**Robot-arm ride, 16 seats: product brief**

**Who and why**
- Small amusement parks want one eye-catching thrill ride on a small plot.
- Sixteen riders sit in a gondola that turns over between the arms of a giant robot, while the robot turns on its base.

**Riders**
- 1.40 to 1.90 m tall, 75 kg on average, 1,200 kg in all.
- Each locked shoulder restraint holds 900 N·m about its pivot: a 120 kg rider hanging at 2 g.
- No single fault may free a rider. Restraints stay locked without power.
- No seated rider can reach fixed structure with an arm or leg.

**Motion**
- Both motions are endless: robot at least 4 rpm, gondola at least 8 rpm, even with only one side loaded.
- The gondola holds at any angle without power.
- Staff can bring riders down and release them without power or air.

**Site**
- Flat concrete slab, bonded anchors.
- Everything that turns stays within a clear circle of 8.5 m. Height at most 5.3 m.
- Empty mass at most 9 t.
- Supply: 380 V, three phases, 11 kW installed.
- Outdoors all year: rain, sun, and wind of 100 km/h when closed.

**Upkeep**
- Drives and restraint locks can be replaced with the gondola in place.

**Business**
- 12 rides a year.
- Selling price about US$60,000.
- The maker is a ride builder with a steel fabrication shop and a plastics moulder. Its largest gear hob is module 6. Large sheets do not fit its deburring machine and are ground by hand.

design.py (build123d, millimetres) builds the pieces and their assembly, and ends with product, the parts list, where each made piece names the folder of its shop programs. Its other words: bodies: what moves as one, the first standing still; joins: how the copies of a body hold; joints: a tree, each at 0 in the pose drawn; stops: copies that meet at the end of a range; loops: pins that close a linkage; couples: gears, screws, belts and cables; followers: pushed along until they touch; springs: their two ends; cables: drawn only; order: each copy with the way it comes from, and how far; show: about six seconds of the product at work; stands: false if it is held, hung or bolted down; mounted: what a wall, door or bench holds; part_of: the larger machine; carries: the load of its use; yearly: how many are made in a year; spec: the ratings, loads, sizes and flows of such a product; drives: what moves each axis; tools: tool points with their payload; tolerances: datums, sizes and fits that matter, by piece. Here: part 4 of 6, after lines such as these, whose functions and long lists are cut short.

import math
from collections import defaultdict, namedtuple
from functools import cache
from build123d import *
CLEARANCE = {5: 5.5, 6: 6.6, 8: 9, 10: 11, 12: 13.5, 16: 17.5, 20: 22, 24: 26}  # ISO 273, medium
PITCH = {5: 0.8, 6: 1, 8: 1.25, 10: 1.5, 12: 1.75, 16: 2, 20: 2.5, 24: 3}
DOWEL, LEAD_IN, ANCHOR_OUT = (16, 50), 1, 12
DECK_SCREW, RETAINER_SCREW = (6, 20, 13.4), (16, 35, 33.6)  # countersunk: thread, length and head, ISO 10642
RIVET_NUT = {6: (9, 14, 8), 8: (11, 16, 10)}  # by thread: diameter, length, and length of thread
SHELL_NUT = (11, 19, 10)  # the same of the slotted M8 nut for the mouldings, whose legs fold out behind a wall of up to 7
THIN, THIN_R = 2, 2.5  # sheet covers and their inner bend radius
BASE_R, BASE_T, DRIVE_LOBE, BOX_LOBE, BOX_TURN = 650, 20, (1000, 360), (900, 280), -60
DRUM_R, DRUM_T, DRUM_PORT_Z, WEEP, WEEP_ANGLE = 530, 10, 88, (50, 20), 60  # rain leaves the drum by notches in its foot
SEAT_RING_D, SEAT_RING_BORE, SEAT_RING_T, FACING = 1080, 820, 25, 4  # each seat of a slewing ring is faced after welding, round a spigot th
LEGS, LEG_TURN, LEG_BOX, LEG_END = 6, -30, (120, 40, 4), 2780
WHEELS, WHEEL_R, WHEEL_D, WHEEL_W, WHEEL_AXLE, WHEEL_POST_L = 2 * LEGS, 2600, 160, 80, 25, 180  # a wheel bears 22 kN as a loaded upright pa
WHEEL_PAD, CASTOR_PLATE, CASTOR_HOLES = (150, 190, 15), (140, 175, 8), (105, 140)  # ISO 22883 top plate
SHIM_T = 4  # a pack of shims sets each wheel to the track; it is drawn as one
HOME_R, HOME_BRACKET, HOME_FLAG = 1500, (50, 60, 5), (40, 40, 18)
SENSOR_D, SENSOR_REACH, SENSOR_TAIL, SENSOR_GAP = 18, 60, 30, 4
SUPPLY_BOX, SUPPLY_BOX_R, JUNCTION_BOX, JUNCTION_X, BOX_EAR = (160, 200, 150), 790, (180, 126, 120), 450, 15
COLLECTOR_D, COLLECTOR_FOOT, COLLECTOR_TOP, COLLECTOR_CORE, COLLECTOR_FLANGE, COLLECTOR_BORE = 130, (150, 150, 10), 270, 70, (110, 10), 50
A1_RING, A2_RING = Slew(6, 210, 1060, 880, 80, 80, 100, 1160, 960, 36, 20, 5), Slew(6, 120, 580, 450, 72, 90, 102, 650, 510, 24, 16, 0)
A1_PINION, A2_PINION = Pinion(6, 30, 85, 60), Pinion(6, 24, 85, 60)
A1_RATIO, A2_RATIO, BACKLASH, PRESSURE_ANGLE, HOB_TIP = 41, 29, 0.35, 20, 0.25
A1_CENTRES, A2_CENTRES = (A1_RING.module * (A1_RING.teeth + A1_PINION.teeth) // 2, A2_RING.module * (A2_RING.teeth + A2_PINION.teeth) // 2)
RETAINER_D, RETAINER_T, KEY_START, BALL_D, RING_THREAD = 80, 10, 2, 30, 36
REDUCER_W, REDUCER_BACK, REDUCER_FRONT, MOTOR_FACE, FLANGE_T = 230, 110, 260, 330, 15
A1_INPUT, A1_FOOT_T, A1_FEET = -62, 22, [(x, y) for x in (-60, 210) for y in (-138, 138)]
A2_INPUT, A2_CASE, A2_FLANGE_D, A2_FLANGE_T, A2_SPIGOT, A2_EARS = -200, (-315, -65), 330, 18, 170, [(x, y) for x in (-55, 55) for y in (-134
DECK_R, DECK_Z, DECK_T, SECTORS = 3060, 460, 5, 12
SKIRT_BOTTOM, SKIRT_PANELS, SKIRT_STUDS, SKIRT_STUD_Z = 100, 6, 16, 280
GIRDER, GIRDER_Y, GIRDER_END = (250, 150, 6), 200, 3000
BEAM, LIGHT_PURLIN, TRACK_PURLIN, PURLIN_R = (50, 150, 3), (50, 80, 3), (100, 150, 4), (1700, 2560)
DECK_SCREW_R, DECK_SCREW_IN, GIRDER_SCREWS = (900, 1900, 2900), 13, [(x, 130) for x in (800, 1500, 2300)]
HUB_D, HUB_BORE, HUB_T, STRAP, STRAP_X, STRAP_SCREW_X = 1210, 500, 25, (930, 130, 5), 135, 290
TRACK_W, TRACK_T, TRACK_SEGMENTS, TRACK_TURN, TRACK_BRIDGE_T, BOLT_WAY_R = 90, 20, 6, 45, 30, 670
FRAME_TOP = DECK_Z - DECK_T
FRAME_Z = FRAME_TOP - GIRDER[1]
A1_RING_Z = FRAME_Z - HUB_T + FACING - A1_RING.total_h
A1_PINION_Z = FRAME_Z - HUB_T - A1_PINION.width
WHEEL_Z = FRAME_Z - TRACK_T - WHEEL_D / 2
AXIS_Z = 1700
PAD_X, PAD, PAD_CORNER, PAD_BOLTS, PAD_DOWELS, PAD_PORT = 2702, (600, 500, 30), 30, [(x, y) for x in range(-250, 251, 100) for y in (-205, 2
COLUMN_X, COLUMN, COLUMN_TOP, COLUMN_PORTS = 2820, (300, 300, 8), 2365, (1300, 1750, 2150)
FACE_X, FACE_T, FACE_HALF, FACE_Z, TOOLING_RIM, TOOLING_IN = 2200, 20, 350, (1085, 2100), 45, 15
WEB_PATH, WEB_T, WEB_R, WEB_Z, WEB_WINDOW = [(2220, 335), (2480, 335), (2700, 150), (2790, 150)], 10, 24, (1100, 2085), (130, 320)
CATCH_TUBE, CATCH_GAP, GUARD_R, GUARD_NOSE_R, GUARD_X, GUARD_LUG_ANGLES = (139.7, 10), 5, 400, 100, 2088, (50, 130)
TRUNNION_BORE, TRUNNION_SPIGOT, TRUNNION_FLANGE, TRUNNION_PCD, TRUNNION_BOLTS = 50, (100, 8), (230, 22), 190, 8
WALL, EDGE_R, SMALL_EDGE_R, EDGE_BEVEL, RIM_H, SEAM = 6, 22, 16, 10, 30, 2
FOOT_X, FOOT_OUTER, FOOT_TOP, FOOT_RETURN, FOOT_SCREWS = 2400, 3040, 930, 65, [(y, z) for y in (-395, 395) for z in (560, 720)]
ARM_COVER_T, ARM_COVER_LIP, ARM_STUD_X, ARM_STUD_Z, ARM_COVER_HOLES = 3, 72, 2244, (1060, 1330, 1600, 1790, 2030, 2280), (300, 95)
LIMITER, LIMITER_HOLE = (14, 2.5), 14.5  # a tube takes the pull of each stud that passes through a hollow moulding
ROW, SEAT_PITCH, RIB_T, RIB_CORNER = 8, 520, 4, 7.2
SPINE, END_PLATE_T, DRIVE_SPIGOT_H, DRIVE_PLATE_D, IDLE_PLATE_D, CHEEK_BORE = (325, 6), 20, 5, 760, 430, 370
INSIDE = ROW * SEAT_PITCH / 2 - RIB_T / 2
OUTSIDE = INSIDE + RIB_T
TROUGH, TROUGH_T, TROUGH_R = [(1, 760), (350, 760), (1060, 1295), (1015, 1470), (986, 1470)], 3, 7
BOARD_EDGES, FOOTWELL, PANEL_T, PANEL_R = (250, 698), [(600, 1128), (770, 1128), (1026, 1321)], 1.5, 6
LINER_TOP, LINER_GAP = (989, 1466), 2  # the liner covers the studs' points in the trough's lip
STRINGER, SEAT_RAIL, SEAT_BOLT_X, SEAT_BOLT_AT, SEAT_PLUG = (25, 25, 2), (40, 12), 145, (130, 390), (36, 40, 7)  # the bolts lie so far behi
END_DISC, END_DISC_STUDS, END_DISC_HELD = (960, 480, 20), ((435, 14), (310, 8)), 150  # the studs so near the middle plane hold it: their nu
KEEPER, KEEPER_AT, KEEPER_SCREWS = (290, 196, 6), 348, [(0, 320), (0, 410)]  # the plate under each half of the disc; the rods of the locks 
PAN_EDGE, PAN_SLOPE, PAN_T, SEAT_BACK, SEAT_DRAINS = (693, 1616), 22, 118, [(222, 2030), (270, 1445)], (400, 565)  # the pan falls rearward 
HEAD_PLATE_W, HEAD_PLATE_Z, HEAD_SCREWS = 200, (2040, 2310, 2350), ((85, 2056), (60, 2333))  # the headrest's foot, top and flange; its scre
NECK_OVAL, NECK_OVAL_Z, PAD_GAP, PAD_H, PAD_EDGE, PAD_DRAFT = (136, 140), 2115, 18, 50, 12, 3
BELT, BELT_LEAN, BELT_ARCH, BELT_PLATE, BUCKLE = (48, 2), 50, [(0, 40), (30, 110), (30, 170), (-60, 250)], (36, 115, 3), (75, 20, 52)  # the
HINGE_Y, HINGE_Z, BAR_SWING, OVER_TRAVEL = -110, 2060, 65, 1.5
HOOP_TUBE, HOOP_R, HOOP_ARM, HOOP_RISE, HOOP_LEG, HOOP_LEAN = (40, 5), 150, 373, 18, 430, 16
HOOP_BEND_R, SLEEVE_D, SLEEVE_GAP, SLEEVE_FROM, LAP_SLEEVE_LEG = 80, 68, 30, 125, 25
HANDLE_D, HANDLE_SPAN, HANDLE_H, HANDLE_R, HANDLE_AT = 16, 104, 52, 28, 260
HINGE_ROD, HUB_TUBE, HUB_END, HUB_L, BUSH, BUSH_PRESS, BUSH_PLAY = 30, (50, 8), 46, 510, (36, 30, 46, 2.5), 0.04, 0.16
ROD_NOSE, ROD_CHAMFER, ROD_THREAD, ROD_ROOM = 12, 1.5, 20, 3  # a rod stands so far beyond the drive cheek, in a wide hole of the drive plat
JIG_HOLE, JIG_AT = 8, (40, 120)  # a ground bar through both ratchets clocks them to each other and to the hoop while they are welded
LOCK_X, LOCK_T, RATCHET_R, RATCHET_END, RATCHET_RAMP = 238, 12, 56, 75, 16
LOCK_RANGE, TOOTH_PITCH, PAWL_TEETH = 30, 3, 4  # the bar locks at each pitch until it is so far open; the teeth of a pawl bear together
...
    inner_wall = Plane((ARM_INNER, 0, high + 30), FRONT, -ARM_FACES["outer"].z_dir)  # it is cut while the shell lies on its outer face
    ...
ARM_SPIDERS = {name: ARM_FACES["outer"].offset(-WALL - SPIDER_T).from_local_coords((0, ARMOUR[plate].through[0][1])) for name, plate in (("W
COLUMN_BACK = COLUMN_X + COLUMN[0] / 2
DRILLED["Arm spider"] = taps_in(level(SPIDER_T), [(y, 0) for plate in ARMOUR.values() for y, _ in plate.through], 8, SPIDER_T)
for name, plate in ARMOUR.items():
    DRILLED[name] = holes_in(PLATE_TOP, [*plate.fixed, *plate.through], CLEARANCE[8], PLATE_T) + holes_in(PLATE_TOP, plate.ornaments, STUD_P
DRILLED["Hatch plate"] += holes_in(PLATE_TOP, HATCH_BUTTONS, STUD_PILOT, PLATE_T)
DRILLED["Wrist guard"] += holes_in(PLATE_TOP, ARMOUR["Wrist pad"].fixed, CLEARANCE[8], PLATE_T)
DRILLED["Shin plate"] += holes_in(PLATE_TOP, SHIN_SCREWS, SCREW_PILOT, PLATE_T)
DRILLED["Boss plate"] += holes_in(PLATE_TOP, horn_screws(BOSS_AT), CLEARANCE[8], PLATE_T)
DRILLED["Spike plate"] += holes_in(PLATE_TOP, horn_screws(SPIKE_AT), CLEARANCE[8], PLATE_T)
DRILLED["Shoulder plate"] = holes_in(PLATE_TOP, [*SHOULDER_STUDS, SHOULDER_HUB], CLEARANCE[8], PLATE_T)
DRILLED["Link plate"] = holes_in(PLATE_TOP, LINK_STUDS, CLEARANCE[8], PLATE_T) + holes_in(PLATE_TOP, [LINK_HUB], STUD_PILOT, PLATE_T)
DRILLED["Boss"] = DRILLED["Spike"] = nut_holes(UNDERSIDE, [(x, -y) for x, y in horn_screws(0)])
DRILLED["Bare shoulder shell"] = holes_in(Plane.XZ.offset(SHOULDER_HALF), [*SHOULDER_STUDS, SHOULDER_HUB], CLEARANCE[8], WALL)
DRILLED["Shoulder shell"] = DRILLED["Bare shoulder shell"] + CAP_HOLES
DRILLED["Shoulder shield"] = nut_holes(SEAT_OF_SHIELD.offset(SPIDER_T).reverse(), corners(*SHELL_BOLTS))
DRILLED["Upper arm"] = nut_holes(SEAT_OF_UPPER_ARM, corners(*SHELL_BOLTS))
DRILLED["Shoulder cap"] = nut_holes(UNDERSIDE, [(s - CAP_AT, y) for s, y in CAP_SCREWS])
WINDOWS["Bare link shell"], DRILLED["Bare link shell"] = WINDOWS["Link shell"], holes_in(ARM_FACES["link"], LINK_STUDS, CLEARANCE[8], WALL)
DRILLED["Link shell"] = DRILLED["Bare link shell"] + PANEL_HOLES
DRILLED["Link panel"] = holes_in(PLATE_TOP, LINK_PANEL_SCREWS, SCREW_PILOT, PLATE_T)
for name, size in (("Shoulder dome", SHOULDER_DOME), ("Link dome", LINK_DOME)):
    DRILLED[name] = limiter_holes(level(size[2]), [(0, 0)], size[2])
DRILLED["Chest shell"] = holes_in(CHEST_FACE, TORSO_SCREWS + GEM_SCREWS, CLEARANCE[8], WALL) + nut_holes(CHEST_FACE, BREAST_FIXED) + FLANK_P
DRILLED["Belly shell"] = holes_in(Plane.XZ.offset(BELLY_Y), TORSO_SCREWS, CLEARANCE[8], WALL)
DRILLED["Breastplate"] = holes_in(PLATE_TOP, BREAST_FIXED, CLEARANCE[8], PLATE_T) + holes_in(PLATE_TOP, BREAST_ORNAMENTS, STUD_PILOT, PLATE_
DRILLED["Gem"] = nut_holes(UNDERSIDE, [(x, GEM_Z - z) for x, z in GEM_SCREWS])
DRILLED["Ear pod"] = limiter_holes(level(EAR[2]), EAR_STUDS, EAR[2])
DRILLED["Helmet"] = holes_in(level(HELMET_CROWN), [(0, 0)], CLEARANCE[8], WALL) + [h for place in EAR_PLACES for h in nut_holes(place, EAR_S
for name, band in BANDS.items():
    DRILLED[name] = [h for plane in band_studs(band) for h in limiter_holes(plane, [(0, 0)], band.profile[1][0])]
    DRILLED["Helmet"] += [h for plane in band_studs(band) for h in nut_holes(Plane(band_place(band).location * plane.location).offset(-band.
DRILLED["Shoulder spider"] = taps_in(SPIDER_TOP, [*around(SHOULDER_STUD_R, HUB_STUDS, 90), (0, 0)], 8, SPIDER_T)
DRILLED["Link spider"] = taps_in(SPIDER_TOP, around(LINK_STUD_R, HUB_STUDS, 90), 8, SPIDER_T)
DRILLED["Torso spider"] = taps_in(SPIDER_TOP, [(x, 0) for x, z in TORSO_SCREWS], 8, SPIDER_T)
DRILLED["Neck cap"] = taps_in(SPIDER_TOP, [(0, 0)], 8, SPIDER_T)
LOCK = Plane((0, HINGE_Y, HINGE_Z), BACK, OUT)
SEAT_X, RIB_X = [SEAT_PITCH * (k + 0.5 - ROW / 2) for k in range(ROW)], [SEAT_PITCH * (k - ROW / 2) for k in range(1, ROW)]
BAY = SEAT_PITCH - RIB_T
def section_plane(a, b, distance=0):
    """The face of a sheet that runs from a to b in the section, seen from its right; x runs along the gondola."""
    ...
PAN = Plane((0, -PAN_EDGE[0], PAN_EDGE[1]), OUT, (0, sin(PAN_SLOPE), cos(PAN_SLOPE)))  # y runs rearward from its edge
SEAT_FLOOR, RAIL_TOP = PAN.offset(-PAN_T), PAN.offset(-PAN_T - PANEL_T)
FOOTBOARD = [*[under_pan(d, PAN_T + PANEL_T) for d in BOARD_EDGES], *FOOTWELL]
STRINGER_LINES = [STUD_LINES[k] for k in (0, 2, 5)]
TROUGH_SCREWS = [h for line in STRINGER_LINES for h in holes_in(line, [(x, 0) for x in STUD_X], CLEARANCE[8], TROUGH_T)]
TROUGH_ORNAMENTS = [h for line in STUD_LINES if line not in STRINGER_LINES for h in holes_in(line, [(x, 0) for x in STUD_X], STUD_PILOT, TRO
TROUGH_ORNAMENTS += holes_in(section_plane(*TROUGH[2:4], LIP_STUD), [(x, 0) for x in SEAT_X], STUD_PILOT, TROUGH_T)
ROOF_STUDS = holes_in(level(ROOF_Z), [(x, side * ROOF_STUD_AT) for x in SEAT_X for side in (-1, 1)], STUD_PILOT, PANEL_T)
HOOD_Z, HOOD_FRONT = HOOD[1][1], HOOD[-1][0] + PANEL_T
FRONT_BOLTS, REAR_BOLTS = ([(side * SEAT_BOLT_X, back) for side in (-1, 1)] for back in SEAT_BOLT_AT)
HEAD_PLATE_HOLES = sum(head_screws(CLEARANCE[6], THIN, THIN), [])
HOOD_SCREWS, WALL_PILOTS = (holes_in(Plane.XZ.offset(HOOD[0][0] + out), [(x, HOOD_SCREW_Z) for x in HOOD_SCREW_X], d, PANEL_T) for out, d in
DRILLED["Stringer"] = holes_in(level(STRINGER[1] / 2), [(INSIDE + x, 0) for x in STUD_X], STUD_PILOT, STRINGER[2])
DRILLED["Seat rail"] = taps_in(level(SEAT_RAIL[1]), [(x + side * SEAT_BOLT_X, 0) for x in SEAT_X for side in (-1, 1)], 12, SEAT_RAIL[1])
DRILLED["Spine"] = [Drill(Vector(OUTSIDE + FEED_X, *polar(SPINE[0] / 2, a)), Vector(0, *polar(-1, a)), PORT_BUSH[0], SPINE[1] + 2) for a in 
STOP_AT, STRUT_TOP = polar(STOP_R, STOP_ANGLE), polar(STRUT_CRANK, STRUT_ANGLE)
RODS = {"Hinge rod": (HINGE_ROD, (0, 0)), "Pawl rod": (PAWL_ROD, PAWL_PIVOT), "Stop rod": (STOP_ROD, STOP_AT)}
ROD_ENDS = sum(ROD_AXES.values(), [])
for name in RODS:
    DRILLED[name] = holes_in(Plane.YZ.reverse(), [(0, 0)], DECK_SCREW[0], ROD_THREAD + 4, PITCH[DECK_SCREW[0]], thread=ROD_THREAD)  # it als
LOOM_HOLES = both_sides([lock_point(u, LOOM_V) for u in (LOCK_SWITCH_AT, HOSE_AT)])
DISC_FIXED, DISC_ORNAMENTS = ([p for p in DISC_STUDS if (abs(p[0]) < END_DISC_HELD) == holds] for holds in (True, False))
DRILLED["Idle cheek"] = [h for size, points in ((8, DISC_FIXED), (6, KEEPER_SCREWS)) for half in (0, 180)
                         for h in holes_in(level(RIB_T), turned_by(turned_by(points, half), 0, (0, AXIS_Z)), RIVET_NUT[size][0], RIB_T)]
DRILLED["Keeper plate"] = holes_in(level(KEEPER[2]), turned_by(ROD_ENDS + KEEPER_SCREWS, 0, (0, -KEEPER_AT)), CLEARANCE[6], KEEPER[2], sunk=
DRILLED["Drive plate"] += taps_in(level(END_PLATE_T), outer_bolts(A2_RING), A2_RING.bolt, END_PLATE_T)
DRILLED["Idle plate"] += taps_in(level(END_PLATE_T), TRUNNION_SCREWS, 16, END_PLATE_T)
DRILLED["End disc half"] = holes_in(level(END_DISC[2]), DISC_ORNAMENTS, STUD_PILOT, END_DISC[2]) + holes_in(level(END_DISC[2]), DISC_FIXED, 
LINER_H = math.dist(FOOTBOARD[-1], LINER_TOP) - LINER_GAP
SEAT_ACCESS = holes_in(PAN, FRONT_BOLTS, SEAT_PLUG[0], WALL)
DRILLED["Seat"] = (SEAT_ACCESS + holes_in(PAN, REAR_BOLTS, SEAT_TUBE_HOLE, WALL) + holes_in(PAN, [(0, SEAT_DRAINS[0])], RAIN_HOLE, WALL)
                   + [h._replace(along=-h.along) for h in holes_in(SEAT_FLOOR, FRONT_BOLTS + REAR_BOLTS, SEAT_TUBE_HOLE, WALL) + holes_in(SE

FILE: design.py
def foam_pad(plan):
    with BuildPart() as pad:
        extrude(plan, PAD_H, taper=PAD_DRAFT)
        fillet(pad.faces().sort_by(Axis.Z)[-1].edges(), PAD_EDGE)
    return pad.part


@cache
def make_neck_pad():
    return foam_pad(outline(corners(*NECK_OVAL), NECK_OVAL[0] * 0.42))


@cache
def make_head_pad():
    """The arch above the neck pad."""
    w, top, arch = HEAD_PLATE_W / 2, HEAD_PLATE_Z[1] - THIN_R - NECK_OVAL_Z, NECK_OVAL[1] / 2 + PAD_GAP
    return foam_pad(outline(both_sides([(0, arch + 25, w * 0.9), (w, arch - 55, 17), (w, top, 45)])))


# The bar is drawn in the lock's frame: x rearward, y up, z along the hinge
HOOP_CORNER, HOOP_BEND = polar(HOOP_ARM, 180 - HOOP_RISE), 90 + HOOP_RISE - HOOP_LEAN
HOOP_TANGENT, HOOP_DOWN = HOOP_BEND_R * tan(HOOP_BEND / 2), Vector(polar(1, 270 - HOOP_LEAN))
HOOP_START = math.sqrt((HUB_TUBE[0] / 2) ** 2 - (HOOP_TUBE[0] / 2) ** 2)
CHEST = Plane(HOOP_CORNER, UP, polar(1, 180 - HOOP_LEAN))  # the plane of the hoop's legs, seen from the front


def hoop_arm(start, z):
    """Draws the hoop's path from the hub, round the shoulder."""
    arm = Line((*polar(start, 180 - HOOP_RISE), z), (*polar(HOOP_ARM - HOOP_TANGENT, 180 - HOOP_RISE), z))
    return TangentArc(arm @ 1, Vector(*HOOP_CORNER, z) + HOOP_DOWN * HOOP_TANGENT, tangent=arm % 1)


def hoop_section(start, z):
    return Plane((*polar(start, 180 - HOOP_RISE), z), polar(1, 90 - HOOP_RISE), polar(1, 180 - HOOP_RISE))


@cache
def make_hoop():
    with BuildPart() as hoop:
        with BuildLine():
            left, right = (hoop_arm(HOOP_START, z) @ 1 for z in (-HOOP_R, HOOP_R))
            drop = HOOP_DOWN * (HOOP_LEG - HOOP_TANGENT)
            FilletPolyline(left, left + drop, right + drop, right, radius=HOOP_BEND_R)
        with BuildSketch(hoop_section(HOOP_START, -HOOP_R)):
            Circle(HOOP_TUBE[0] / 2)
            Circle(HOOP_TUBE[0] / 2 - HOOP_TUBE[1], mode=Mode.SUBTRACT)
        sweep()
        Cylinder(HUB_TUBE[0] / 2, HUB_L, mode=Mode.SUBTRACT)
    return hoop.part


def sleeve_section(plane):
    """A foam profile that is open toward the plane's +x, and springs onto the hoop."""
    with BuildSketch() as section:
        Circle(SLEEVE_D / 2)
        Circle(HOOP_TUBE[0] / 2, mode=Mode.SUBTRACT)
        Rectangle(SLEEVE_D, SLEEVE_GAP, align=(Align.MIN, Align.CENTER), mode=Mode.SUBTRACT)
    return plane * section.sketch


LAP_SLEEVE_AT = HOOP_LEG - HOOP_BEND_R - LAP_SLEEVE_LEG


@cache
def make_sleeve():
    with BuildPart() as sleeve:
        with BuildLine():
            shoulder = hoop_arm(SLEEVE_FROM, 0) @ 1
            Line(shoulder, shoulder + HOOP_DOWN * (LAP_SLEEVE_AT - HOOP_TANGENT - SEAM))
        sweep(sleeve_section(hoop_section(SLEEVE_FROM, 0)))
    return sleeve.part


@cache
def make_lap_sleeve():
    """Drawn in the plane of the hoop's legs."""
    with BuildPart() as sleeve:
        with BuildLine():
            FilletPolyline(*both_sides([(HOOP_R, -LAP_SLEEVE_AT), (HOOP_R, -HOOP_LEG)]), radius=HOOP_BEND_R)
        sweep(sleeve_section(Plane((HOOP_R, -LAP_SLEEVE_AT, 0), UP, FRONT)))
    return sleeve.part


@cache
def make_handle():
    with BuildPart() as handle:
        with BuildLine(Plane.XZ):
            FilletPolyline(*both_sides([(HANDLE_SPAN / 2, 0), (HANDLE_SPAN / 2, HANDLE_H)]), radius=HANDLE_R)
        with BuildSketch():
            with Locations((HANDLE_SPAN / 2, 0)):
                Circle(HANDLE_D / 2)
        sweep()
    return handle.part


BUSH_END, HUB_SHOULDER = HUB_L / 2 - BUSH[1], LOCK_X - LOCK_T / 2  # the ratchets stand against the shoulders; the seats of the bushes are reamed after welding
TURNED["Bar hub"] = (shaft_side([(HUB_END, -HUB_SHOULDER), (HUB_TUBE[0], HUB_SHOULDER), (HUB_END, HUB_L / 2)], -HUB_L / 2, [(HUB_END, side * HUB_L / 2) for side in (-1, 1)]),
                     bore_side([(BUSH[0], -BUSH_END), (HUB_TUBE[0] - 2 * HUB_TUBE[1], BUSH_END), (BUSH[0], HUB_L / 2)], -HUB_L / 2, [(BUSH[0], side * HUB_L / 2) for side in (-1, 1)]))


@cache
def make_bar_hub():
    return lathe_piece("Bar hub")


@cache
def make_bush():
    (d, length, flange, t), bore = BUSH, (HINGE_ROD + BUSH_PLAY) / 2
    return turned([(bore, 3 - length), ((d + BUSH_PRESS) / 2, 3 - length), ((d + BUSH_PRESS) / 2, 0), (flange / 2, 0), (flange / 2, t), (bore, t)])


# ---------------------------------------------------------------- locks
DRILLED["Ratchet"] = taps_in(level(LOCK_T / 2), [STRUT_TOP], PIVOT_THREAD[0], LOCK_T) + holes_in(level(LOCK_T / 2), [polar(*JIG_AT)], JIG_HOLE, LOCK_T, reamed=True)
DRILLED["Pawl"] = holes_in(level(LOCK_T / 2), [PAWL_PIVOT], PAWL_ROD + 0.1, LOCK_T)
STRUT_SEAT = LOCK_X - LOCK_T / 2  # the shoulders of both pivot screws bear here
STRUT_X, STRUT_BOSS_L = STRUT_SEAT - PIVOT_SCREW[1] / 2, BAY / 2 - STRUT_SEAT
DRILLED["Strut boss"] = holes_in(Plane.YZ.reverse(), [(0, 0)], PIVOT_THREAD[0], STRUT_BOSS_L, PITCH[PIVOT_THREAD[0]], thread=PIVOT_THREAD[1] + 3)
TOOTH_ANGLES = [TOOTH_START + k * TOOTH_PITCH for k in range(LOCK_RANGE // TOOTH_PITCH + PAWL_TEETH)]


def on_flank(u, angle):
    """A point of the pawl, under the ratchet's flank that stands at this angle."""
    return turned_by([(u, -HOOK_GAP - (u - TOOTH_R[0]) * tan(HOOK))], angle)[0]


@cache
def make_ratchet():
    """Past the first, a land holds it out, so that its switch can't report an open bar as locked. The ends of the slot stop the bar."""
    (root, tip), start = TOOTH_R, TOOTH_START - TOOTH_PITCH / 2
    slot, past = STOP_ROD + 0.6, math.degrees(0.3 / STOP_R)
    gap = outline([(root, 0, TOOTH_FILLET), *[polar(2 * (tip - root), -angle, (root, 0)) for angle in (TOOTH_BACK, HOOK)]])
    with BuildPart() as ratchet:
        with BuildSketch():
            with BuildLine():
                land = CenterArc((0, 0), tip, start, RATCHET_END - start)
                rest = CenterArc((0, 0), RATCHET_R, RATCHET_END + RATCHET_RAMP, 360 - RATCHET_END + start - 2 * RATCHET_RAMP)
                Line(land @ 1, rest @ 0)
                Line(rest @ 1, land @ 0)
            make_face()
            with PolarLocations(0, len(TOOTH_ANGLES), TOOTH_START, len(TOOTH_ANGLES) * TOOTH_PITCH):
                add(gap, mode=Mode.SUBTRACT)
            punch([(0, 0)], HUB_END + 0.3)
            SlotArc(CenterArc((0, 0), STOP_R, STOP_ANGLE - OVER_TRAVEL + past, BAR_SWING + OVER_TRAVEL - 2 * past, mode=Mode.PRIVATE), slot, mode=Mode.SUBTRACT)
        extrude(amount=LOCK_T / 2, both=True)
        drill(DRILLED["Ratchet"])
    return ratchet.part

@cache
def make_pawl():
    """Its teeth lie on the ratchet's arc; the back of each runs into the flank of the one below."""
    angles, teeth = TOOTH_ANGLES[:PAWL_TEETH], []
    tips = [on_flank(PAWL_TIP, angle) for angle in angles]
    for angle, tip, above in zip(angles, tips, tips[1:]):
        flank, back = Vector(polar(1, angle - HOOK)), Vector(polar(1, angle + TOOTH_PITCH - TOOTH_BACK))
        depth = (Vector(above) - Vector(tip)).cross(back).Z / flank.cross(back).Z
        teeth += [tip, (*polar(depth, angle - HOOK, tip), TOOTH_FILLET)]
    with BuildPart() as pawl:
        with BuildSketch():
            add(outline([*teeth, tips[-1], (*on_flank(PAWL_BACK, angles[-1]), 3), *PAWL_FLANKS[::-1]]))
            Circle(PAWL_TIP + PAWL_BLUNT, mode=Mode.SUBTRACT)
        extrude(amount=LOCK_T / 2, both=True)
        drill(DRILLED["Pawl"])
    return pawl.part


@cache
def make_pawl_spring():
    return turned(ring(PAWL_SPRING["outer"] - 2 * PAWL_SPRING["wire"], PAWL_SPRING["outer"], 0, PAWL_SPRING["fitted_length"]))


SHORT_SPACER_L, LONG_SPACER_L = BAY / 2 - LOCK_X - LOCK_T / 2 - 0.5, 2 * LOCK_X - LOCK_T - 0.5


@cache
def make_short_spacer():
    return round_tube(*PAWL_SPACER, SHORT_SPACER_L)


@cache
def make_long_spacer():
    return round_tube(*PAWL_SPACER, LONG_SPACER_L)


@cache
def make_strut_boss():
    return round_tube(STRUT_BOSS_D, 0, STRUT_BOSS_L, DRILLED["Strut boss"])


ROD_L = 2 * OUTSIDE + ROD_NOSE


def through_rod(name):
    """From its tapped end, along x, to its nose."""
    with BuildPart() as rod:
        add(round_tube(RODS[name][0], 0, ROD_L, DRILLED[name]))
        chamfer(rod.edges().filter_by(GeomType.CIRCLE).group_by(SortBy.RADIUS)[-1], ROD_CHAMFER)
    return rod.part


@cache
def make_hinge_rod():
    return through_rod("Hinge rod")


@cache
def make_pawl_rod():
    return through_rod("Pawl rod")


@cache
def make_stop_rod():
    return through_rod("Stop rod")


# The tray and what stands on it are drawn upright: x along the hinge, y rearward from it
CYLINDER_SCREWS, RELEASE_SCREWS = ([(side * x, CYLINDER_AT) for side in (-1, 1)] for x in (CYLINDER_SCREW_X, RELEASE_SCREW_X))
PUSH_Z = CYLINDER[2] + 2 + PUSH_PLATE[2]
DRILLED["Release bar"] = taps_in(level(RELEASE_BAR[2]), [(0, RELEASE_ROD_AT - CYLINDER_AT)], RELEASE_ROD[0], RELEASE_BAR[2])
DRILLED["Lock tray"] = holes_in(level(0), both_sides([(LOCK_X, LOCK_SWITCH_AT)]), LOCK_SWITCH[0], TRAY_T, 1) + taps_in(level(0), CYLINDER_SCREWS, 5, TRAY_T)
PUSH_TAPS = taps_in(level(PUSH_Z), RELEASE_SCREWS, 5, PUSH_PLATE[2])


@cache
def make_lock_tray():
    """Its two tongues carry the pawls' springs."""
    with BuildPart() as tray:
        with BuildSketch():
            with Locations((0, sum(TRAY) / 2)):
                RectangleRounded(BAY, TRAY[1] - TRAY[0], 1)
            with Locations([(side * LOCK_X, TRAY[1]) for side in (-1, 1)]):
                RectangleRounded(TONGUE[0], 2 * TONGUE[1], 2)
            punch([(0, HOSE_AT)], LOOM_D)
        extrude(amount=-TRAY_T)
        drill(DRILLED["Lock tray"])
    return tray.part


def piston_rods(play):
    """The piston, its rod and the two guide rods; with play, the room for them and their stroke."""
    mode, low = Mode.SUBTRACT if play else Mode.ADD, CYLINDER[2] / 3
    with Locations((0, CYLINDER_AT, low)):
        Cylinder(PISTON[0] / 2 + play, PISTON[1] + STROKE * bool(play), align=BOTTOM, mode=mode)
        with GridLocations(PUSH_PLATE[0] * 0.4, 0, 3, 1):
            Cylinder(4 + play, PUSH_Z - low - 1, align=BOTTOM, mode=mode)


@cache
def make_cylinder_body():
    with BuildPart() as body:
        with Locations((0, CYLINDER_AT)):
            Box(*CYLINDER, align=BOTTOM)
        with Locations((0, HOSE_AT)):
            Cylinder(LOOM_D / 2 - 1, TRAY_TOP - LOOM_V + 6, align=TOP)
        piston_rods(0.05)
        drill(holes_in(level(CYLINDER[2]), CYLINDER_SCREWS, CLEARANCE[5], CYLINDER[2]))
    return body.part


@cache
def make_cylinder_piston():
    with BuildPart() as piston:
        with Locations((0, CYLINDER_AT, PUSH_Z)):
            Box(*PUSH_PLATE, align=TOP)
        piston_rods(0)
        drill(PUSH_TAPS)
    return piston.part


@cache
def make_release_bar():
    """Its tongue takes the rod by which the seat is freed by hand."""
    with BuildPart() as bar:
        with BuildSketch():
            RectangleRounded(*RELEASE_BAR[:2], 4)
            RectangleRounded(RELEASE_TONGUE, RELEASE_ROD_AT - CYLINDER_AT + RELEASE_TONGUE / 2, 4, align=(Align.CENTER, Align.MIN))
            punch([(x, 0) for x, y in RELEASE_SCREWS], CLEARANCE[6])
        extrude(amount=RELEASE_BAR[2])
        drill(DRILLED["Release bar"])
    return bar.part


STRUT_L = math.dist(STRUT_FOOT, STRUT_TOP)
STRUT_STROKE = math.dist(STRUT_FOOT, polar(STRUT_CRANK, STRUT_ANGLE - BAR_SWING)) - STRUT_L


def strut_eye(z):
    with Locations(Plane((0, 0, z), z_dir=BACK)):
        Cylinder(STRUT_TUBE[0] / 2, STRUT_EYE_T)
        Cylinder(PIVOT_SCREW[0] / 2 + 0.05, STRUT_EYE_T, mode=Mode.SUBTRACT)


@cache
def make_strut_tube():
    """A gas spring, drawn along z from its foot."""
    (d, length), neck = STRUT_TUBE, STRUT_ROD / 2 - 0.5
    low, high = length - STRUT_STROKE - 18 - STRUT_SPARE, length - 12 + STRUT_SPARE
    with BuildPart() as tube:
        add(turned([(0, d / 3), (neck, d / 3), (neck, d), (d / 2, d), (d / 2, length), (STRUT_ROD / 2 + 0.05, length), (STRUT_ROD / 2 + 0.05, high), (d / 2 - 1.5, high), (d / 2 - 1.5, low), (0, low)]))
        strut_eye(0)
    return tube.part


@cache
def make_strut_rod():
    (d, length), r = STRUT_TUBE, STRUT_ROD / 2
    low = length - STRUT_STROKE - 18
    with BuildPart() as rod:
        add(turned([(0, low), (d / 2 - 1.55, low), (d / 2 - 1.55, low + 6), (r, low + 6), (r, STRUT_L - d), (r - 0.5, STRUT_L - d), (r - 0.5, STRUT_L - d / 3), (0, STRUT_L - d / 3)]))
        strut_eye(STRUT_L)
    return rod.part


# ---------------------------------------------------------------- how it goes together
PLACES, BODIES, JOINS, CABLES = defaultdict(list), defaultdict(list), [], []
JOINTS, COUPLES, FOLLOWERS, LOOPS, STOPS, SPRINGS, DRIVES, MOUNTED = [], [], [], [], [], [], [], []


class Bench:
    """A place where pieces are put together. It books each copy: where it stands, its body, its joins and its way in."""

    def __init__(self, body, frame=Location(), steps=None):
        self.body, self.frame, self.steps = body, frame, [] if steps is None else steps

    def at(self, place=Location(), body=None):
        """The same bench, seen from another place or for another body."""
        return Bench(body or self.body, self.frame * located(place), self.steps)

    def aside(self):
        """A bench of its own, for a group."""
        return Bench(self.body, self.frame)

    def point(self, *p):
        return [round(v, 4) for v in (self.frame * Pos(*p)).position]

    def way(self, v):
        return [round(b - a, 6) for a, b in zip(self.frame.position, (self.frame * Pos(v)).position)]

    def book(self, piece, *places):
        first = len(PLACES[piece]) + 1
        PLACES[piece] += [self.frame * located(place) for place in places or [Location()]]
        copies = [f"{piece}-{k}" for k in range(first, len(PLACES[piece]) + 1)]
        BODIES[self.body] += copies
        return copies

    def bring(self, copies, way=UP, travel=300, path=()):
        self.steps.append({"put": copies, **({"path": [self.way(move) for move in path]} if path else {"from": self.way(way), "travel": travel})})
        return copies

    def put(self, piece, *places, way=UP, travel=300, path=(), **joins):
        copies = self.bring(self.book(piece, *places), way, travel, path)
        JOINS.extend([copy, other, kind] for kind, others in joins.items() for copy in copies for other in others)
        return copies

    def fetch(self, group, name, way=UP, travel=300, path=()):
        self.steps.append({"group": name, "steps": group.steps})
        self.bring([f"@{name}"], way, travel, path)

    def drive_in(self, piece, holes, travel=None, then=(), singly=False, **joins):
        """Screws, each with its head on the mouth of a hole. then: the rest of their way, from the place outward."""
        ways, copies, travel = defaultdict(list), [], travel or int(piece.split("x")[-1]) + 5
        for k, hole in enumerate(holes):
            ways[tuple(round(-v, 6) for v in hole.along), k * singly].append(Plane(hole.at, z_dir=-hole.along))
        for (way, _), places in ways.items():
            copies += self.put(piece, *places, way=way, travel=travel, path=then and [Vector(way) * travel, *then], **joins)
        return copies

    def rivet(self, size, piece, copy):
        """Sets rivet nuts in a copy of a piece that stands at this bench's origin."""
        d, length, _ = RIVET_NUT[size]
        self.drive_in(f"Rivet nut M{size}", [h for h in DRILLED[piece] if h.d == d], length + 5, crimp=copy)

    def put_limited(self, moulding, t, way=UP, travel=200):
        """Pushes the limiters into the back of a hollow moulding, t thick, and brings it to this bench's origin."""
        group = self.aside()
        group.put(moulding)
        for hole in [h for h in DRILLED[moulding] if h.d == LIMITER_HOLE]:
            group.put(f"Limiter {t - WALL}", Plane(hole.at, hole.along, Plane(hole.at, z_dir=hole.along).x_dir), way=-hole.along, travel=t + 50)
        self.fetch(group, f"{moulding.lower()} {len(PLACES[moulding])}", way, travel)

    def nutted(self, moulding, *place):
        """A group that starts with a moulding and its rivet nuts."""
        group = self.aside()
        own = group.at(*place)
        copy = own.put(moulding)
        own.drive_in("Shell nut M8", [h for h in DRILLED[moulding] if h.d == SHELL_NUT[0]], SHELL_NUT[1] + 5, crimp=copy)
        return group

    def screw(self, piece, plane, points, *how, **words):
        return self.drive_in(piece, holes_in(plane, points, 0, 0), *how, **words)

    def joint(self, name, moves, axis, at=(0, 0, 0), kind="hinge", **words):
        JOINTS.append({"name": name, "type": kind, "on": self.body, "moves": moves, "at": self.point(*at), "axis": self.way(axis), **words})

    def lead(self, d, *points, finish="black rubber"):
        """A cable or hose along these corners, each bent to a little over three diameters."""
        spots = [Vector(p) for p in points]
        ways = [(b - a).normalized() for a, b in zip(spots, spots[1:])]
        backs = [0, *[3.3 * d * tan(u.get_angle(v) / 2) for u, v in zip(ways, ways[1:])], 0]
        through = []
        for k, way in enumerate(ways):
            start, end = spots[k] + way * backs[k], spots[k + 1] - way * backs[k + 1]
            through += [[self.body, self.point(*p), self.way(way)] for p in ([start, end] if (end - start).dot(way) > 2 else [end if k else start])]
        CABLES.append({"d": d, "finish": finish, "through": through})


def located(place):
    return place.location if isinstance(place, Plane) else place


def turn(angle):
    return Rot(0, 0, angle)


def axle(x, side=BACK):
    """A plane across the gondola's axis."""
    return Plane((x, 0, AXIS_Z), side, OUT)


def underside(z):
    return Plane((0, 0, z), OUT, DOWN)


def from_inside(holes):
    return [h._replace(at=h.at + h.along * WALL, along=-h.along) for h in holes]


def fit_reducer(bench, axis, drive):
    """Gives the group of a reducer with its pinion, and books their joints and couples."""
    group = bench.aside()
    shaft = group.at(body=f"{axis} pinion")
    output, inlet = shaft.book(f"{axis} reducer output"), group.at(body=f"{axis} rotor").book(f"{axis} reducer input", motor_face(drive))
    group.bring(group.book(f"{axis} reducer case") + output + inlet)
    shaft.put(f"{axis} key", key_place(drive.pinion.bore, KEY_START), way=OUT, travel=20)
    gear = shaft.put("Turntable pinion" if drive is A1 else "Gondola pinion", travel=100)
    shaft.put("Pinion retainer", Pos(0, 0, drive.pinion.width), travel=50)
    shaft.screw("Retainer screw", level(drive.pinion.width + RETAINER_T), [(0, 0)], RETAINER_SCREW[1])
    bench.joint(f"{axis} pinion", f"{axis} pinion", UP)
    bench.at(motor_face(drive)).joint(f"{axis} rotor", f"{axis} rotor", UP)
    COUPLES.append({"follows": f"{axis} pinion", "drive": axis, "ratio": -drive.slew.teeth / drive.pinion.teeth, "between": gear + [f"{axis} toothed ring-1"]})
    COUPLES.append({"follows": f"{axis} rotor", "drive": f"{axis} pinion", "ratio": A1_RATIO if drive is A1 else A2_RATIO, "between": inlet + output, "unit": True})
    return group


def fit_motor(bench, axis, drive, path=()):
    face, motor = bench.at(motor_face(drive)), drive.motor
    face.bring(face.book(f"{axis} motor stator") + face.at(body=f"{axis} rotor").book(f"{axis} motor rotor") + face.book(f"{axis} motor brake")
               + face.book(f"{axis} motor encoder", Pos(0, 0, motor.length + motor.brake)), travel=800, path=path)
    for x, y in motor_bolts(motor):
        face.screw("Bolt M12x30", level(FLANGE_T), [(x, y)], then=[(x / 4, y / 4, 0), (0, 0, 800)])


def build_base(site):
    plate = site.put("Base plate")
    drum = [copy for a in (0, 180) for copy in site.put("Drum half", turn(BOX_TURN + a) * Pos(0, 0, BASE_T), weld=plate)]
    JOINS.append([*drum, "weld"])
    site.put("Seat ring", Pos(0, 0, SEAT_RING_Z), weld=drum)
    lines = [site.at(turn(LEG_TURN + k * 360 / WHEELS)) for k in range(WHEELS)]
    MOUNTED.extend(plate)  # it is grouted onto the slab
    for k, line in enumerate(lines):
        foot = line.put("Leg foot", Pos(LEG_FOOT_R, 0, 0))
        if k % 2:  # between the legs, a wheel stands on an anchored foot of its own
            leg = line.put("Wheel post", Pos(WHEEL_R - WHEEL_POST_L / 2, 0, BASE_T + LEG_BOX[1] / 2), weld=foot)
        else:
            leg = line.put("Leg", Pos(DRUM_R, 0, BASE_T + LEG_BOX[1] / 2), path=[(20, 0, 0), (0, 0, 300)], weld=plate + foot)
        line.put("Wheel pad", Pos(WHEEL_R, 0, LEG_TOP), weld=leg)
        if line is lines[0]:
            line.put("Home bracket", Pos(HOME_R, 0, 0), weld=leg)
        MOUNTED.extend(foot)
    for k, line in enumerate(lines, 1):
        line.screw("Anchor M24", level(BASE_T), turned_by(LEG_ANCHORS, 0, (LEG_FOOT_R, 0)), 100)
        line.put("Wheel shim", Pos(WHEEL_R, 0, CASTOR_Z - SHIM_T))
        wheel = line.at(body=f"wheel {k}").book("Castor wheel", Plane((WHEEL_R, 0, WHEEL_Z), z_dir=OUT))
        line.bring(line.book("Castor fork", Pos(WHEEL_R, 0, CASTOR_Z)) + wheel)
        line.screw("Bolt M12x30", level(CASTOR_Z + CASTOR_PLATE[2]), corners(*CASTOR_HOLES, (WHEEL_R, 0)))
        line.joint(f"wheel {k}", f"wheel {k}", OUT, (WHEEL_R, 0, WHEEL_Z))
    lines[0].screw("Home switch", underside(HOME_SEAT), [(HOME_R, 0)], SENSOR_REACH + 5)
    site.at(turn(BOX_TURN) * Pos(0, 0, BASE_T)).drive_in("Port bush", DRILLED["Drum half"], 30, snap=drum[:1])
    site.joint("A1", "turntable", UP, (0, 0, A1_RING_Z))
    drive, table = site.at(Pos(A1_CENTRES, 0, A1_PINION_Z)), site.at(body="turntable")
    drive.fetch(fit_reducer(drive, "A1", A1), "A1 reducer")
    site.screw("Bolt M16x40", level(BASE_T + A1_FOOT_T), A1_FOOT_BOLTS)
    fit_motor(drive, "A1", A1)
    site.put("Supply box", turn(BOX_TURN) * Pos(SUPPLY_BOX_R, 0, BASE_T))
    site.screw("Screw M6x16", level(BASE_T + 3), SUPPLY_SCREWS)
    site.bring(site.book("Collector stator", Pos(0, 0, BASE_T)) + table.book("Collector rotor", Pos(0, 0, BASE_T)))
    site.screw("Screw M8x20", level(BASE_T + COLLECTOR_FOOT[2]), COLLECTOR_FEET)
    site.bring(site.book("A1 inner ring", Pos(0, 0, A1_RING_Z)) + table.book("A1 toothed ring", Pos(0, 0, A1_RING_Z)))
    site.screw("Bolt M20x100", level(A1_RING_Z + A1_RING.inner_h), inner_bolts(A1_RING))
    site.put("Dowel 16x50", *[Pos(x, y, 1) for x, y in A1_DOWEL_AT], travel=60, press=plate)

def build_turntable(table):
    frame, middle = table.aside(), FRAME_Z + BEAM[1] / 2
    hub = frame.put("Hub plate", Pos(0, 0, FRAME_Z - HUB_T))
    girders, beams, purlins = {}, {}, {}

    def beam_place(angle):
        return turn(angle) * Pos(beam_start(angle % 180), 0, middle)

    for half in (0, 180):
        girders[half] = frame.put("Girder", turn(half) * Pos(-GIRDER_END, GIRDER_Y, middle), weld=hub)
        for angle in BEAM_ANGLES:
            beams[half + angle] = frame.put(f"Beam {angle}", beam_place(half + angle), weld=girders[half] + (hub if beam_start(angle) < HUB_D / 2 - 50 else []))
    for start in range(0, 360, SECTOR):
        sides = [beams.get(a, girders[start // 180 * 180]) for a in (start, start + SECTOR)]
        reaches = [BEAM[0] / 2 if a % 180 else GIRDER_SIDE for a in (start, start + SECTOR)]
        for name, section, r in (("inner purlin", LIGHT_PURLIN, PURLIN_R[0]), ("outer purlin", TRACK_PURLIN, PURLIN_R[1])):
            place = turn(start + SECTOR / 2) * Plane((r, -purlin_reach(r, reaches[0]), FRAME_TOP - section[1] / 2), BACK, UP).location
            purlins[start, r] = frame.put(f"Short {name}" if GIRDER_SIDE in reaches else name.capitalize(), place, weld=sides[0] + sides[1])
    frame.put("Track bridge", *[turn(half) * Plane((WHEEL_R, 0, FRAME_Z), BACK, UP).location for half in (0, 180)], weld=girders[0] + girders[180])
    track = []
    for k in range(TRACK_SEGMENTS):
        angle = TRACK_TURN + k * 360 // TRACK_SEGMENTS
        above = [copy for a in (angle - SECTOR // 2, angle + SECTOR // 2) for copy in beams.get(a % 360, girders[0] + girders[180])]
        above += [copy for bay in range(-1, 2) for copy in purlins[(angle - SECTOR // 2 + bay * SECTOR) % 360, PURLIN_R[1]]]
        track += frame.put("Track segment", turn(angle) * Pos(0, 0, FRAME_Z - TRACK_T), way=DOWN, weld=above)
    JOINS.extend([*ends, "weld"] for ends in zip(track, [*track[1:], track[0]]))  # the butts are ground flush
    frame.put("Home flag", turn(LEG_TURN) * Pos(HOME_R, 0, FRAME_Z - HOME_FLAG[2]), way=DOWN, weld=beams[LEG_TURN % 360])
    frame.put("Upright pad", *[turn(half) * Pos(PAD_X, 0, FRAME_TOP) for half in (0, 180)], weld=girders[0] + girders[180])  # to the measured length of the gondola
    skirt = {angle: turn(angle) * Pos(0, 0, SKIRT_BOTTOM) for angle in range(0, 360, 360 // SKIRT_PANELS)}
    for angle, place in skirt.items():
        frame.at(place).put("Skirt panel", way=OUT, weld=[copy for a in (-SECTOR, 0, SECTOR) for copy in beams.get((angle + a) % 360, [])])
    table.fetch(frame, "turntable frame", travel=500)
    first, *others, last = outer_bolts(A1_RING)
    for x, y in (first, last, *others):  # each is handed down through a bay of the frame, and goes in from below; the first two pass beside the reducer
        clear = Vector(x, y).normalized() * BOLT_WAY_R
        bay = Vector([math.copysign(BOLT_WAY_R * sin(45), v) for v in (x, y)])
        aside = [(0, math.copysign(400, y), 0)] if (x, y) in (first, last) else [clear - Vector(x, y), *([bay - clear] if abs(clear.Y) < GIRDER_SIDE else [])]
        table.drive_in("Bolt M20x100", [Drill(Vector(x, y, A1_RING_Z + A1_RING.total_h - A1_RING.outer_h), Vector(UP), 0, 0)], then=[*aside, (0, 0, 900)])
    for angle, beam in beams.items():
        table.at(beam_place(angle)).rivet(6, f"Beam {angle % 180}", beam)
    for place in skirt.values():
        table.at(place).drive_in("Stud 8x16", SKIRT_STUD_HOLES)
    table.put("Collector strap", Pos(STRAP_X, 0, FRAME_Z))
    table.screw("Screw M8x20", level(FRAME_Z + STRAP[2]), STRAP_SCREWS)
    table.screw("Screw M6x16", level(FRAME_Z + STRAP[2]), COLLECTOR_HEAD)
    table.put("Junction box", Pos(JUNCTION_X, 0, FRAME_Z + STRAP[2]))
    table.screw("Screw M6x16", level(FRAME_Z + STRAP[2] + 3), JUNCTION_SCREWS)
    halves = [table, table.at(turn(180))]
    for side in halves:
        for name in ("Notched deck sector", "Notched deck sector mirrored"):
            side.put(name, Pos(0, 0, FRAME_TOP))
        side.put("Deck sector", *[turn(angle) * Pos(0, 0, FRAME_TOP) for angle in BEAM_ANGLES[:-1]])
    for side in halves:
        side.screw("Deck screw M6x20", level(DECK_Z), both_sides(GIRDER_SCREWS, 1) + [p for angle in BEAM_ANGLES for p in turned_by(BEAM_SCREWS, angle)])


def build_upright(arm, face_plate, name, way, ports):
    upright, web_z = arm.aside(), sum(WEB_Z) / 2
    foot = upright.put("Upright foot", Pos(PAD_X, 0, FOOT_Z))
    column = upright.put("Column", Plane((COLUMN_X, 0, COLUMN_Z), UP, IN), weld=foot)
    upright.put("Column cap", Pos(COLUMN_X, 0, COLUMN_TOP), weld=column)
    webs = upright.put("Web", Pos(0, 0, web_z), way=BACK, weld=column) + upright.put("Web", underside(web_z), way=FRONT, weld=column)
    face = upright.put(face_plate, axle(FACE_X), way=IN, weld=webs)
    upright.put("Arm cover", way=IN, weld=face)
    for shell_name, at in ARM_SPIDERS.items():
        post = upright.put(f"{shell_name} stub", Plane((COLUMN_BACK, 0, at.Z), OUT, FRONT), way=OUT, weld=column)
        upright.put("Arm spider", Plane(at, BACK, ARM_FACES["outer"].z_dir), way=OUT, weld=post)
    upright.put("Tapped lug", *[Plane((FOOT_X + THIN, y, z), BACK, OUT) for y, z in FOOT_LUGS], travel=50, weld=foot)
    upright.screw("Port bush", Plane((COLUMN_FACE, 0, 0), BACK, IN), [(0, -z) for z in ports], 100, [(0, 0, 1500)], singly=True, snap=column)
    arm.put("Upright shim", Pos(PAD_X, 0, FOOT_Z - SHIM_T))
    arm.fetch(upright, name, way, 400)
    arm.put("Dowel 16x50", *[Pos(PAD_X + x, y, FOOT_Z - (SHIM_T + DOWEL[1]) / 2) for x, y in PAD_DOWELS], travel=60, press=[f"Upright pad-{len(PLACES['Upright foot'])}"])
    arm.screw("Bolt M24x60", level(COLUMN_Z), turned_by(PAD_BOLTS, 0, (PAD_X, 0)))


def build_lock(row, k, number):
    """What stands behind one seat: the cylinder on its tray, and the two pawls, each with a switch."""
    tray, lock = row.at(Pos(SEAT_X[k], HINGE_Y, HINGE_Z + TRAY_TOP)), row.at(Pos(SEAT_X[k], 0, 0) * LOCK.location)
    release = tray.at(body=f"release {number}")
    cylinder = tray.bring(tray.book("Cylinder body") + release.book("Cylinder piston"), travel=100)
    tray.screw("Screw M5x50", level(CYLINDER[2]), CYLINDER_SCREWS)
    bar = release.put("Release bar", Pos(0, CYLINDER_AT, PUSH_Z), travel=100)
    release.screw("Screw M5x16", level(PUSH_Z + RELEASE_BAR[2]), RELEASE_SCREWS)
    tray.joint(f"release {number}", f"release {number}", UP, (0, CYLINDER_AT, 0), "slide", range=[0, STROKE])
    STOPS.extend({"joint": f"release {number}", "at": at, "between": cylinder} for at in (0, STROKE))
    DRIVES.append({"joint": f"release {number}", "by": cylinder, "rated": 450, "peak": 450, "speed": 50})
    for side, hand in ((-1, "left"), (1, "right")):
        body, z = f"{hand} pawl {number}", side * LOCK_X
        seat = (TRAY[1], TRAY_TOP - TRAY_T / 2, z)
        tray.screw("Lock switch", underside(-TRAY_T), [(z, -LOCK_SWITCH_AT)], LOCK_SWITCH[1] + 1, [(-side * 40, 0, 0), (0, -1200, 0)])
        spring = lock.put("Pawl spring", Plane(seat, z_dir=OUT), way=OUT, travel=TONGUE[1] + 5)
        lock.put("Short spacer", Plane((*PAWL_PIVOT, z + side * (LOCK_T + 0.5) / 2), (0, 0, side), OUT), way=BACK, travel=150)
        pawl = lock.at(body=body).put("Pawl", Pos(0, 0, z), path=[(0, 0, -side * 100), (0, 85, 0)])
        lock.joint(body, body, DOWN, (*PAWL_PIVOT, z), range=[0, 11])
        FOLLOWERS.append({"joint": body, "between": pawl + bar, "toward": -1})
        SPRINGS.append({"copy": spring[0], "from": [row.body, lock.point(*seat)], "to": [body, lock.point(seat[0] + PAWL_SPRING["fitted_length"], *seat[1:])]})
    lock.put("Long spacer", Plane((*PAWL_PIVOT, -LONG_SPACER_L / 2), UP, OUT), path=[(0, 150, 0), (-1200, 0, 0)])
    release.put("Release rod", Pos(0, RELEASE_ROD_AT, PUSH_Z + RELEASE_ROD[1]), path=[(0, 0, 20), (0, -1200, 0)])


def build_bar(row, k, number):
    lock = row.at(Pos(SEAT_X[k], 0, 0) * LOCK.location)
    bar = lock.aside().at(body=f"bar {number}")
    hub = bar.put("Bar hub")
    hoop = bar.put("Hoop", way=polar(1, 180 - HOOP_RISE), travel=50, weld=hub)
    ratchets = [copy for side in (-1, 1) for copy in bar.put("Ratchet", Pos(0, 0, side * LOCK_X), way=(0, 0, side), travel=50, weld=hub)]
    chest = bar.at(CHEST)
    chest.put("Handle", *[Plane((side * HOOP_R, -HANDLE_AT, HOOP_TUBE[0] / 2), BACK, UP) for side in (-1, 1)], travel=20, weld=hoop)
    for side in (-1, 1):
        bar.put("Bush", Plane((0, 0, side * HUB_L / 2), OUT, (0, 0, side)), way=(0, 0, side), travel=40, press=hub)
    bar.put("Sleeve", Pos(0, 0, -HOOP_R), Pos(0, 0, HOOP_R), way=polar(1, 270 - HOOP_RISE + HOOP_BEND / 2), travel=80, glue=hoop)
    chest.put("Lap sleeve", way=DOWN, travel=80, glue=hoop)
    up = Vector(STRUT_TOP) - Vector(STRUT_FOOT)
    strut = bar.at(Plane((*STRUT_FOOT, STRUT_X), (-up.Y, up.X, 0), up), f"strut {number}")
    gas_spring = strut.book("Strut tube") + strut.at(body=f"strut rod {number}").book("Strut rod")
    bar.bring(gas_spring, DOWN, 30)
    bar.screw("Pivot screw", underside(STRUT_SEAT), [(STRUT_TOP[0], -STRUT_TOP[1])], 30)
    lock.fetch(bar, f"bar {number}", path=[(*polar(TOOTH_R[1] - TOOTH_R[0], 180 - HOOK), 0), (0, 190, 0), (-1200, 0, 0)])
    lock.screw("Pivot screw", underside(STRUT_SEAT), [(STRUT_FOOT[0], -STRUT_FOOT[1])], 180, [(0, 320, 0)])
    lock.joint(f"bar {number}", f"bar {number}", DOWN, range=[-OVER_TRAVEL, BAR_SWING], after={f"release {number}": STROKE}, holds_by=[ratchets[0], f"Pawl-{2 * number - 1}"])
    lock.joint(f"strut {number}", f"strut {number}", DOWN, (*STRUT_FOOT, STRUT_X), range=[-3, 3])
    strut.joint(f"strut rod {number}", f"strut rod {number}", UP, kind="slide", range=[-STRUT_SPARE, round(STRUT_STROKE + STRUT_SPARE, 2)])
    LOOPS.append({"between": [f"strut rod {number}", f"bar {number}"], "at": lock.point(*STRUT_TOP, STRUT_X), "axis": lock.way(UP)})
    STOPS.extend({"joint": f"bar {number}", "at": at, "between": [ratchets[0], f"Stop rod-{(number - 1) // ROW + 1}"]} for at in (-OVER_TRAVEL, BAR_SWING))


def put_rod(row, name, way):
    row.put(name, Plane(Vector(0, HINGE_Y + RODS[name][1][0], HINGE_Z + RODS[name][1][1]) + Vector(way) * OUTSIDE, -Vector(way), UP), way=way, travel=ROD_L + 50)


def build_seat(place, number):
    """The front bolts lie under plugs; the rear ones also hold the lap belt."""
    group, pan = place.aside(), place.at(PAN)
    seat = group.put("Seat")
    for tube, bolts, length in (("Seat limiter", FRONT_BOLTS, WALL), ("Seat spacer", REAR_BOLTS, PAN_T)):
        group.at(SEAT_FLOOR).put(tube, *[Plane(at, UP, OUT) for at in bolts], way=DOWN, travel=length + 10)
    place.fetch(group, f"seat {number}", path=[(0, 0, 200), (0, -1000, 0)])
    pan.screw("Flange bolt M12x20", level(WALL - PAN_T), FRONT_BOLTS, 160)
    place.drive_in("Seat plug", SEAT_ACCESS, 30, [(0, -900, 400)], snap=seat)
    pan.put("Lap belt", Pos(0, SEAT_BOLT_AT[1], 0), path=[(0, 0, 20), (0, -900, 0)])
    pan.screw("Bolt M12x140", level(BELT_PLATE[2]), REAR_BOLTS, 142, [(0, -100, 200), (0, -900, 0)])


def build_headrest(place, number):
    group = place.aside()
    plate = group.put("Head plate")
    for pad in ("Neck pad", "Head pad"):
        group.put(pad, Plane((0, -HOOD_FRONT - THIN, NECK_OVAL_Z), OUT, FRONT), way=FRONT, travel=60, glue=plate)
    place.fetch(group, f"headrest {number}", FRONT, 1100)
    place.drive_in("Tapping screw 6.3x19", HEAD_PLATE_HOLES)

def build_gondola(gondola):
    idle = gondola.at(turn(180))
    spine = gondola.put("Spine", Pos(-OUTSIDE, 0, AXIS_Z))
    ribs = {x: gondola.put("Rib", Plane.YZ.offset(x - RIB_T / 2), way=OUT if x >= 0 else IN, travel=OUTSIDE - abs(x) + 50, weld=spine) for x in sorted(RIB_X, key=abs)}
    between = [copy for x in RIB_X for copy in ribs[x]]
    rails = [copy for row in (gondola, idle) for copy in row.at(RAIL_TOP).put("Seat rail", *[Pos(0, back, -SEAT_RAIL[1]) for back in SEAT_BOLT_AT], travel=50, weld=between)]
    boards = [copy for row in (gondola, idle) for copy in row.put("Footboard", way=OUT, travel=2 * OUTSIDE + 50, weld=between)]
    for row in (gondola, idle):
        row.at(section_plane(FOOTBOARD[-1], LINER_TOP, LINER_GAP)).put("Lip liner", Pos(0, LINER_H / 2, -PANEL_T), way=OUT, travel=2 * OUTSIDE + 50, weld=between)
    cheeks = [end.put(name, Plane.YZ.offset(INSIDE), way=OUT, weld=rails + boards) for end, name in ((idle, "Idle cheek"), (gondola, "Drive cheek"))]
    walls = [cheeks[0], *[ribs[x] for x in RIB_X], cheeks[1]]
    every = [copy for wall in walls for copy in wall]
    idle.put("Idle plate", axle(OUTSIDE), way=OUT, weld=spine + walls[0])
    plate = gondola.put("Drive plate", axle(OUTSIDE), way=OUT, weld=spine + walls[-1])
    gondola.put("Catch tube", Pos(TRUNNION_X + DRIVE_SPIGOT_H, 0, AXIS_Z), way=OUT, weld=plate)
    rows = [(gondola, walls, IN), (idle, walls[::-1], OUT)]
    for row, bounds, _ in rows:
        for line in STRINGER_LINES:
            row.at(line).put("Stringer", Pos(-INSIDE, 0, -TROUGH_T - STRINGER[1] / 2), weld=between)
        for k, x in enumerate(SEAT_X):
            row.put("Lock tray", Pos(x, HINGE_Y, HINGE_Z + TRAY_TOP), way=FRONT, weld=bounds[k] + bounds[k + 1])
            row.put("Strut boss", Pos(x + STRUT_SEAT, HINGE_Y + STRUT_FOOT[0], HINGE_Z + STRUT_FOOT[1]), way=FRONT, weld=bounds[k + 1])
        row.put("Back wall", way=FRONT, travel=600, weld=every)
    gondola.put("Roof", weld=every)
    gondola.drive_in("Stud 8x16", ROOF_STUDS)
    gondola.at(Pos(-OUTSIDE, 0, AXIS_Z)).drive_in("Port bush", DRILLED["Spine"], 30, snap=spine)
    for x in RIB_X:
        for y, z in LOOM_HOLES:
            gondola.screw("Loom bush", Plane.YZ.offset(x + RIB_T / 2), [(y, z)], 60, [(0, math.copysign(1200, y), 0)], snap=ribs[x])
    for n, (row, _, idle_end) in enumerate(rows):
        for k in range(ROW):
            build_lock(row, k, n * ROW + k + 1)
        put_rod(row, "Pawl rod", idle_end)
    for n, (row, _, idle_end) in enumerate(rows):
        for k, x in enumerate(SEAT_X):
            build_seat(row.at(Pos(x, 0, 0)), n * ROW + k + 1)
        for k in range(ROW):
            build_bar(row, k, n * ROW + k + 1)
        for rod in ("Hinge rod", "Stop rod"):
            put_rod(row, rod, idle_end)
        row.put("Lock hood", path=[(0, 0, 200), (0, -1000, 0)])
        row.drive_in("Tapping screw 6.3x19", HOOD_SCREWS)
        for k, x in enumerate(SEAT_X):
            build_headrest(row.at(Pos(x, 0, 0)), n * ROW + k + 1)
        row.put("Trough", way=FRONT, travel=1100)
        row.drive_in("Stud 8x16", TROUGH_SCREWS + TROUGH_ORNAMENTS)
    for size in RIVET_NUT:
        idle.at(Plane.YZ.offset(INSIDE)).rivet(size, "Idle cheek", walls[0])
    for side, screws in ((BACK, KEEPER_SCREWS + ROD_ENDS), (FRONT, KEEPER_SCREWS)):
        half = idle.at(axle(OUTSIDE + KEEPER[2], side))
        half.put("Keeper plate", Pos(0, KEEPER_AT, -KEEPER[2]), travel=50)
        half.screw("Keeper screw M6x20", Plane.XY, screws)
        half.put("End disc half", way=BACK, travel=600)
        for stud, points in (("Stud 8x16", DISC_ORNAMENTS), ("Stud M8x40", DISC_FIXED)):
            half.screw(stud, level(END_DISC[2]), points)
    idle.put("Trunnion", axle(TRUNNION_X), way=OUT, travel=50)
    idle.screw("Bolt M16x40", axle(TRUNNION_X + TRUNNION_FLANGE[1]), TRUNNION_SCREWS)
    slewing = Plane((FACE_X + FACING, 0, AXIS_Z), DOWN, IN)
    gondola.bring(gondola.at(body="turntable").book("A2 inner ring", slewing) + gondola.book("A2 toothed ring", slewing), OUT)
    gondola.screw("Screw M16x90", axle(TRUNNION_X + A2_RING.outer_h), outer_bolts(A2_RING))


A2_PLACE = Plane((A2_PINION_X, 0, AXIS_Z - A2_CENTRES), UP, IN)


def build_driven_end(arm):
    arm.screw("Screw M16x50", axle(FACE_BACK), inner_bolts(A2_RING))
    arm.joint("A2", "gondola", IN, (0, 0, AXIS_Z))
    drive = arm.at(A2_PLACE)
    drive.fetch(fit_reducer(drive, "A2", A2), "A2 reducer", path=[(0, 0, A2_FLANGE_Z - A2_PINION.width - RETAINER_T - 2), (-525, 0, 0), (0, 900, 0)])
    drive.screw("Bolt M16x35", underside(A2_FLANGE_Z - A2_FLANGE_T), A2_EARS)
    for side, name in ((1, "rear"), (-1, "front")):
        guard = arm.aside()
        band = guard.put("Gear guard", Plane((GUARD_X + GUARD_W / 2, 0, AXIS_Z), DOWN, (side, 0, 0)))
        guard.put("Tapped lug", *[Plane((FACE_X - ARM_COVER_T, y, AXIS_Z + z), (0, y, z), IN) for y, z in GUARD_SCREWS if y * side > 0], way=OUT, travel=50, weld=band)
        arm.fetch(guard, f"{name} gear guard", (0, side, 0), 700)
    arm.screw("Screw M8x35", axle(FACE_BACK), GUARD_SCREWS)
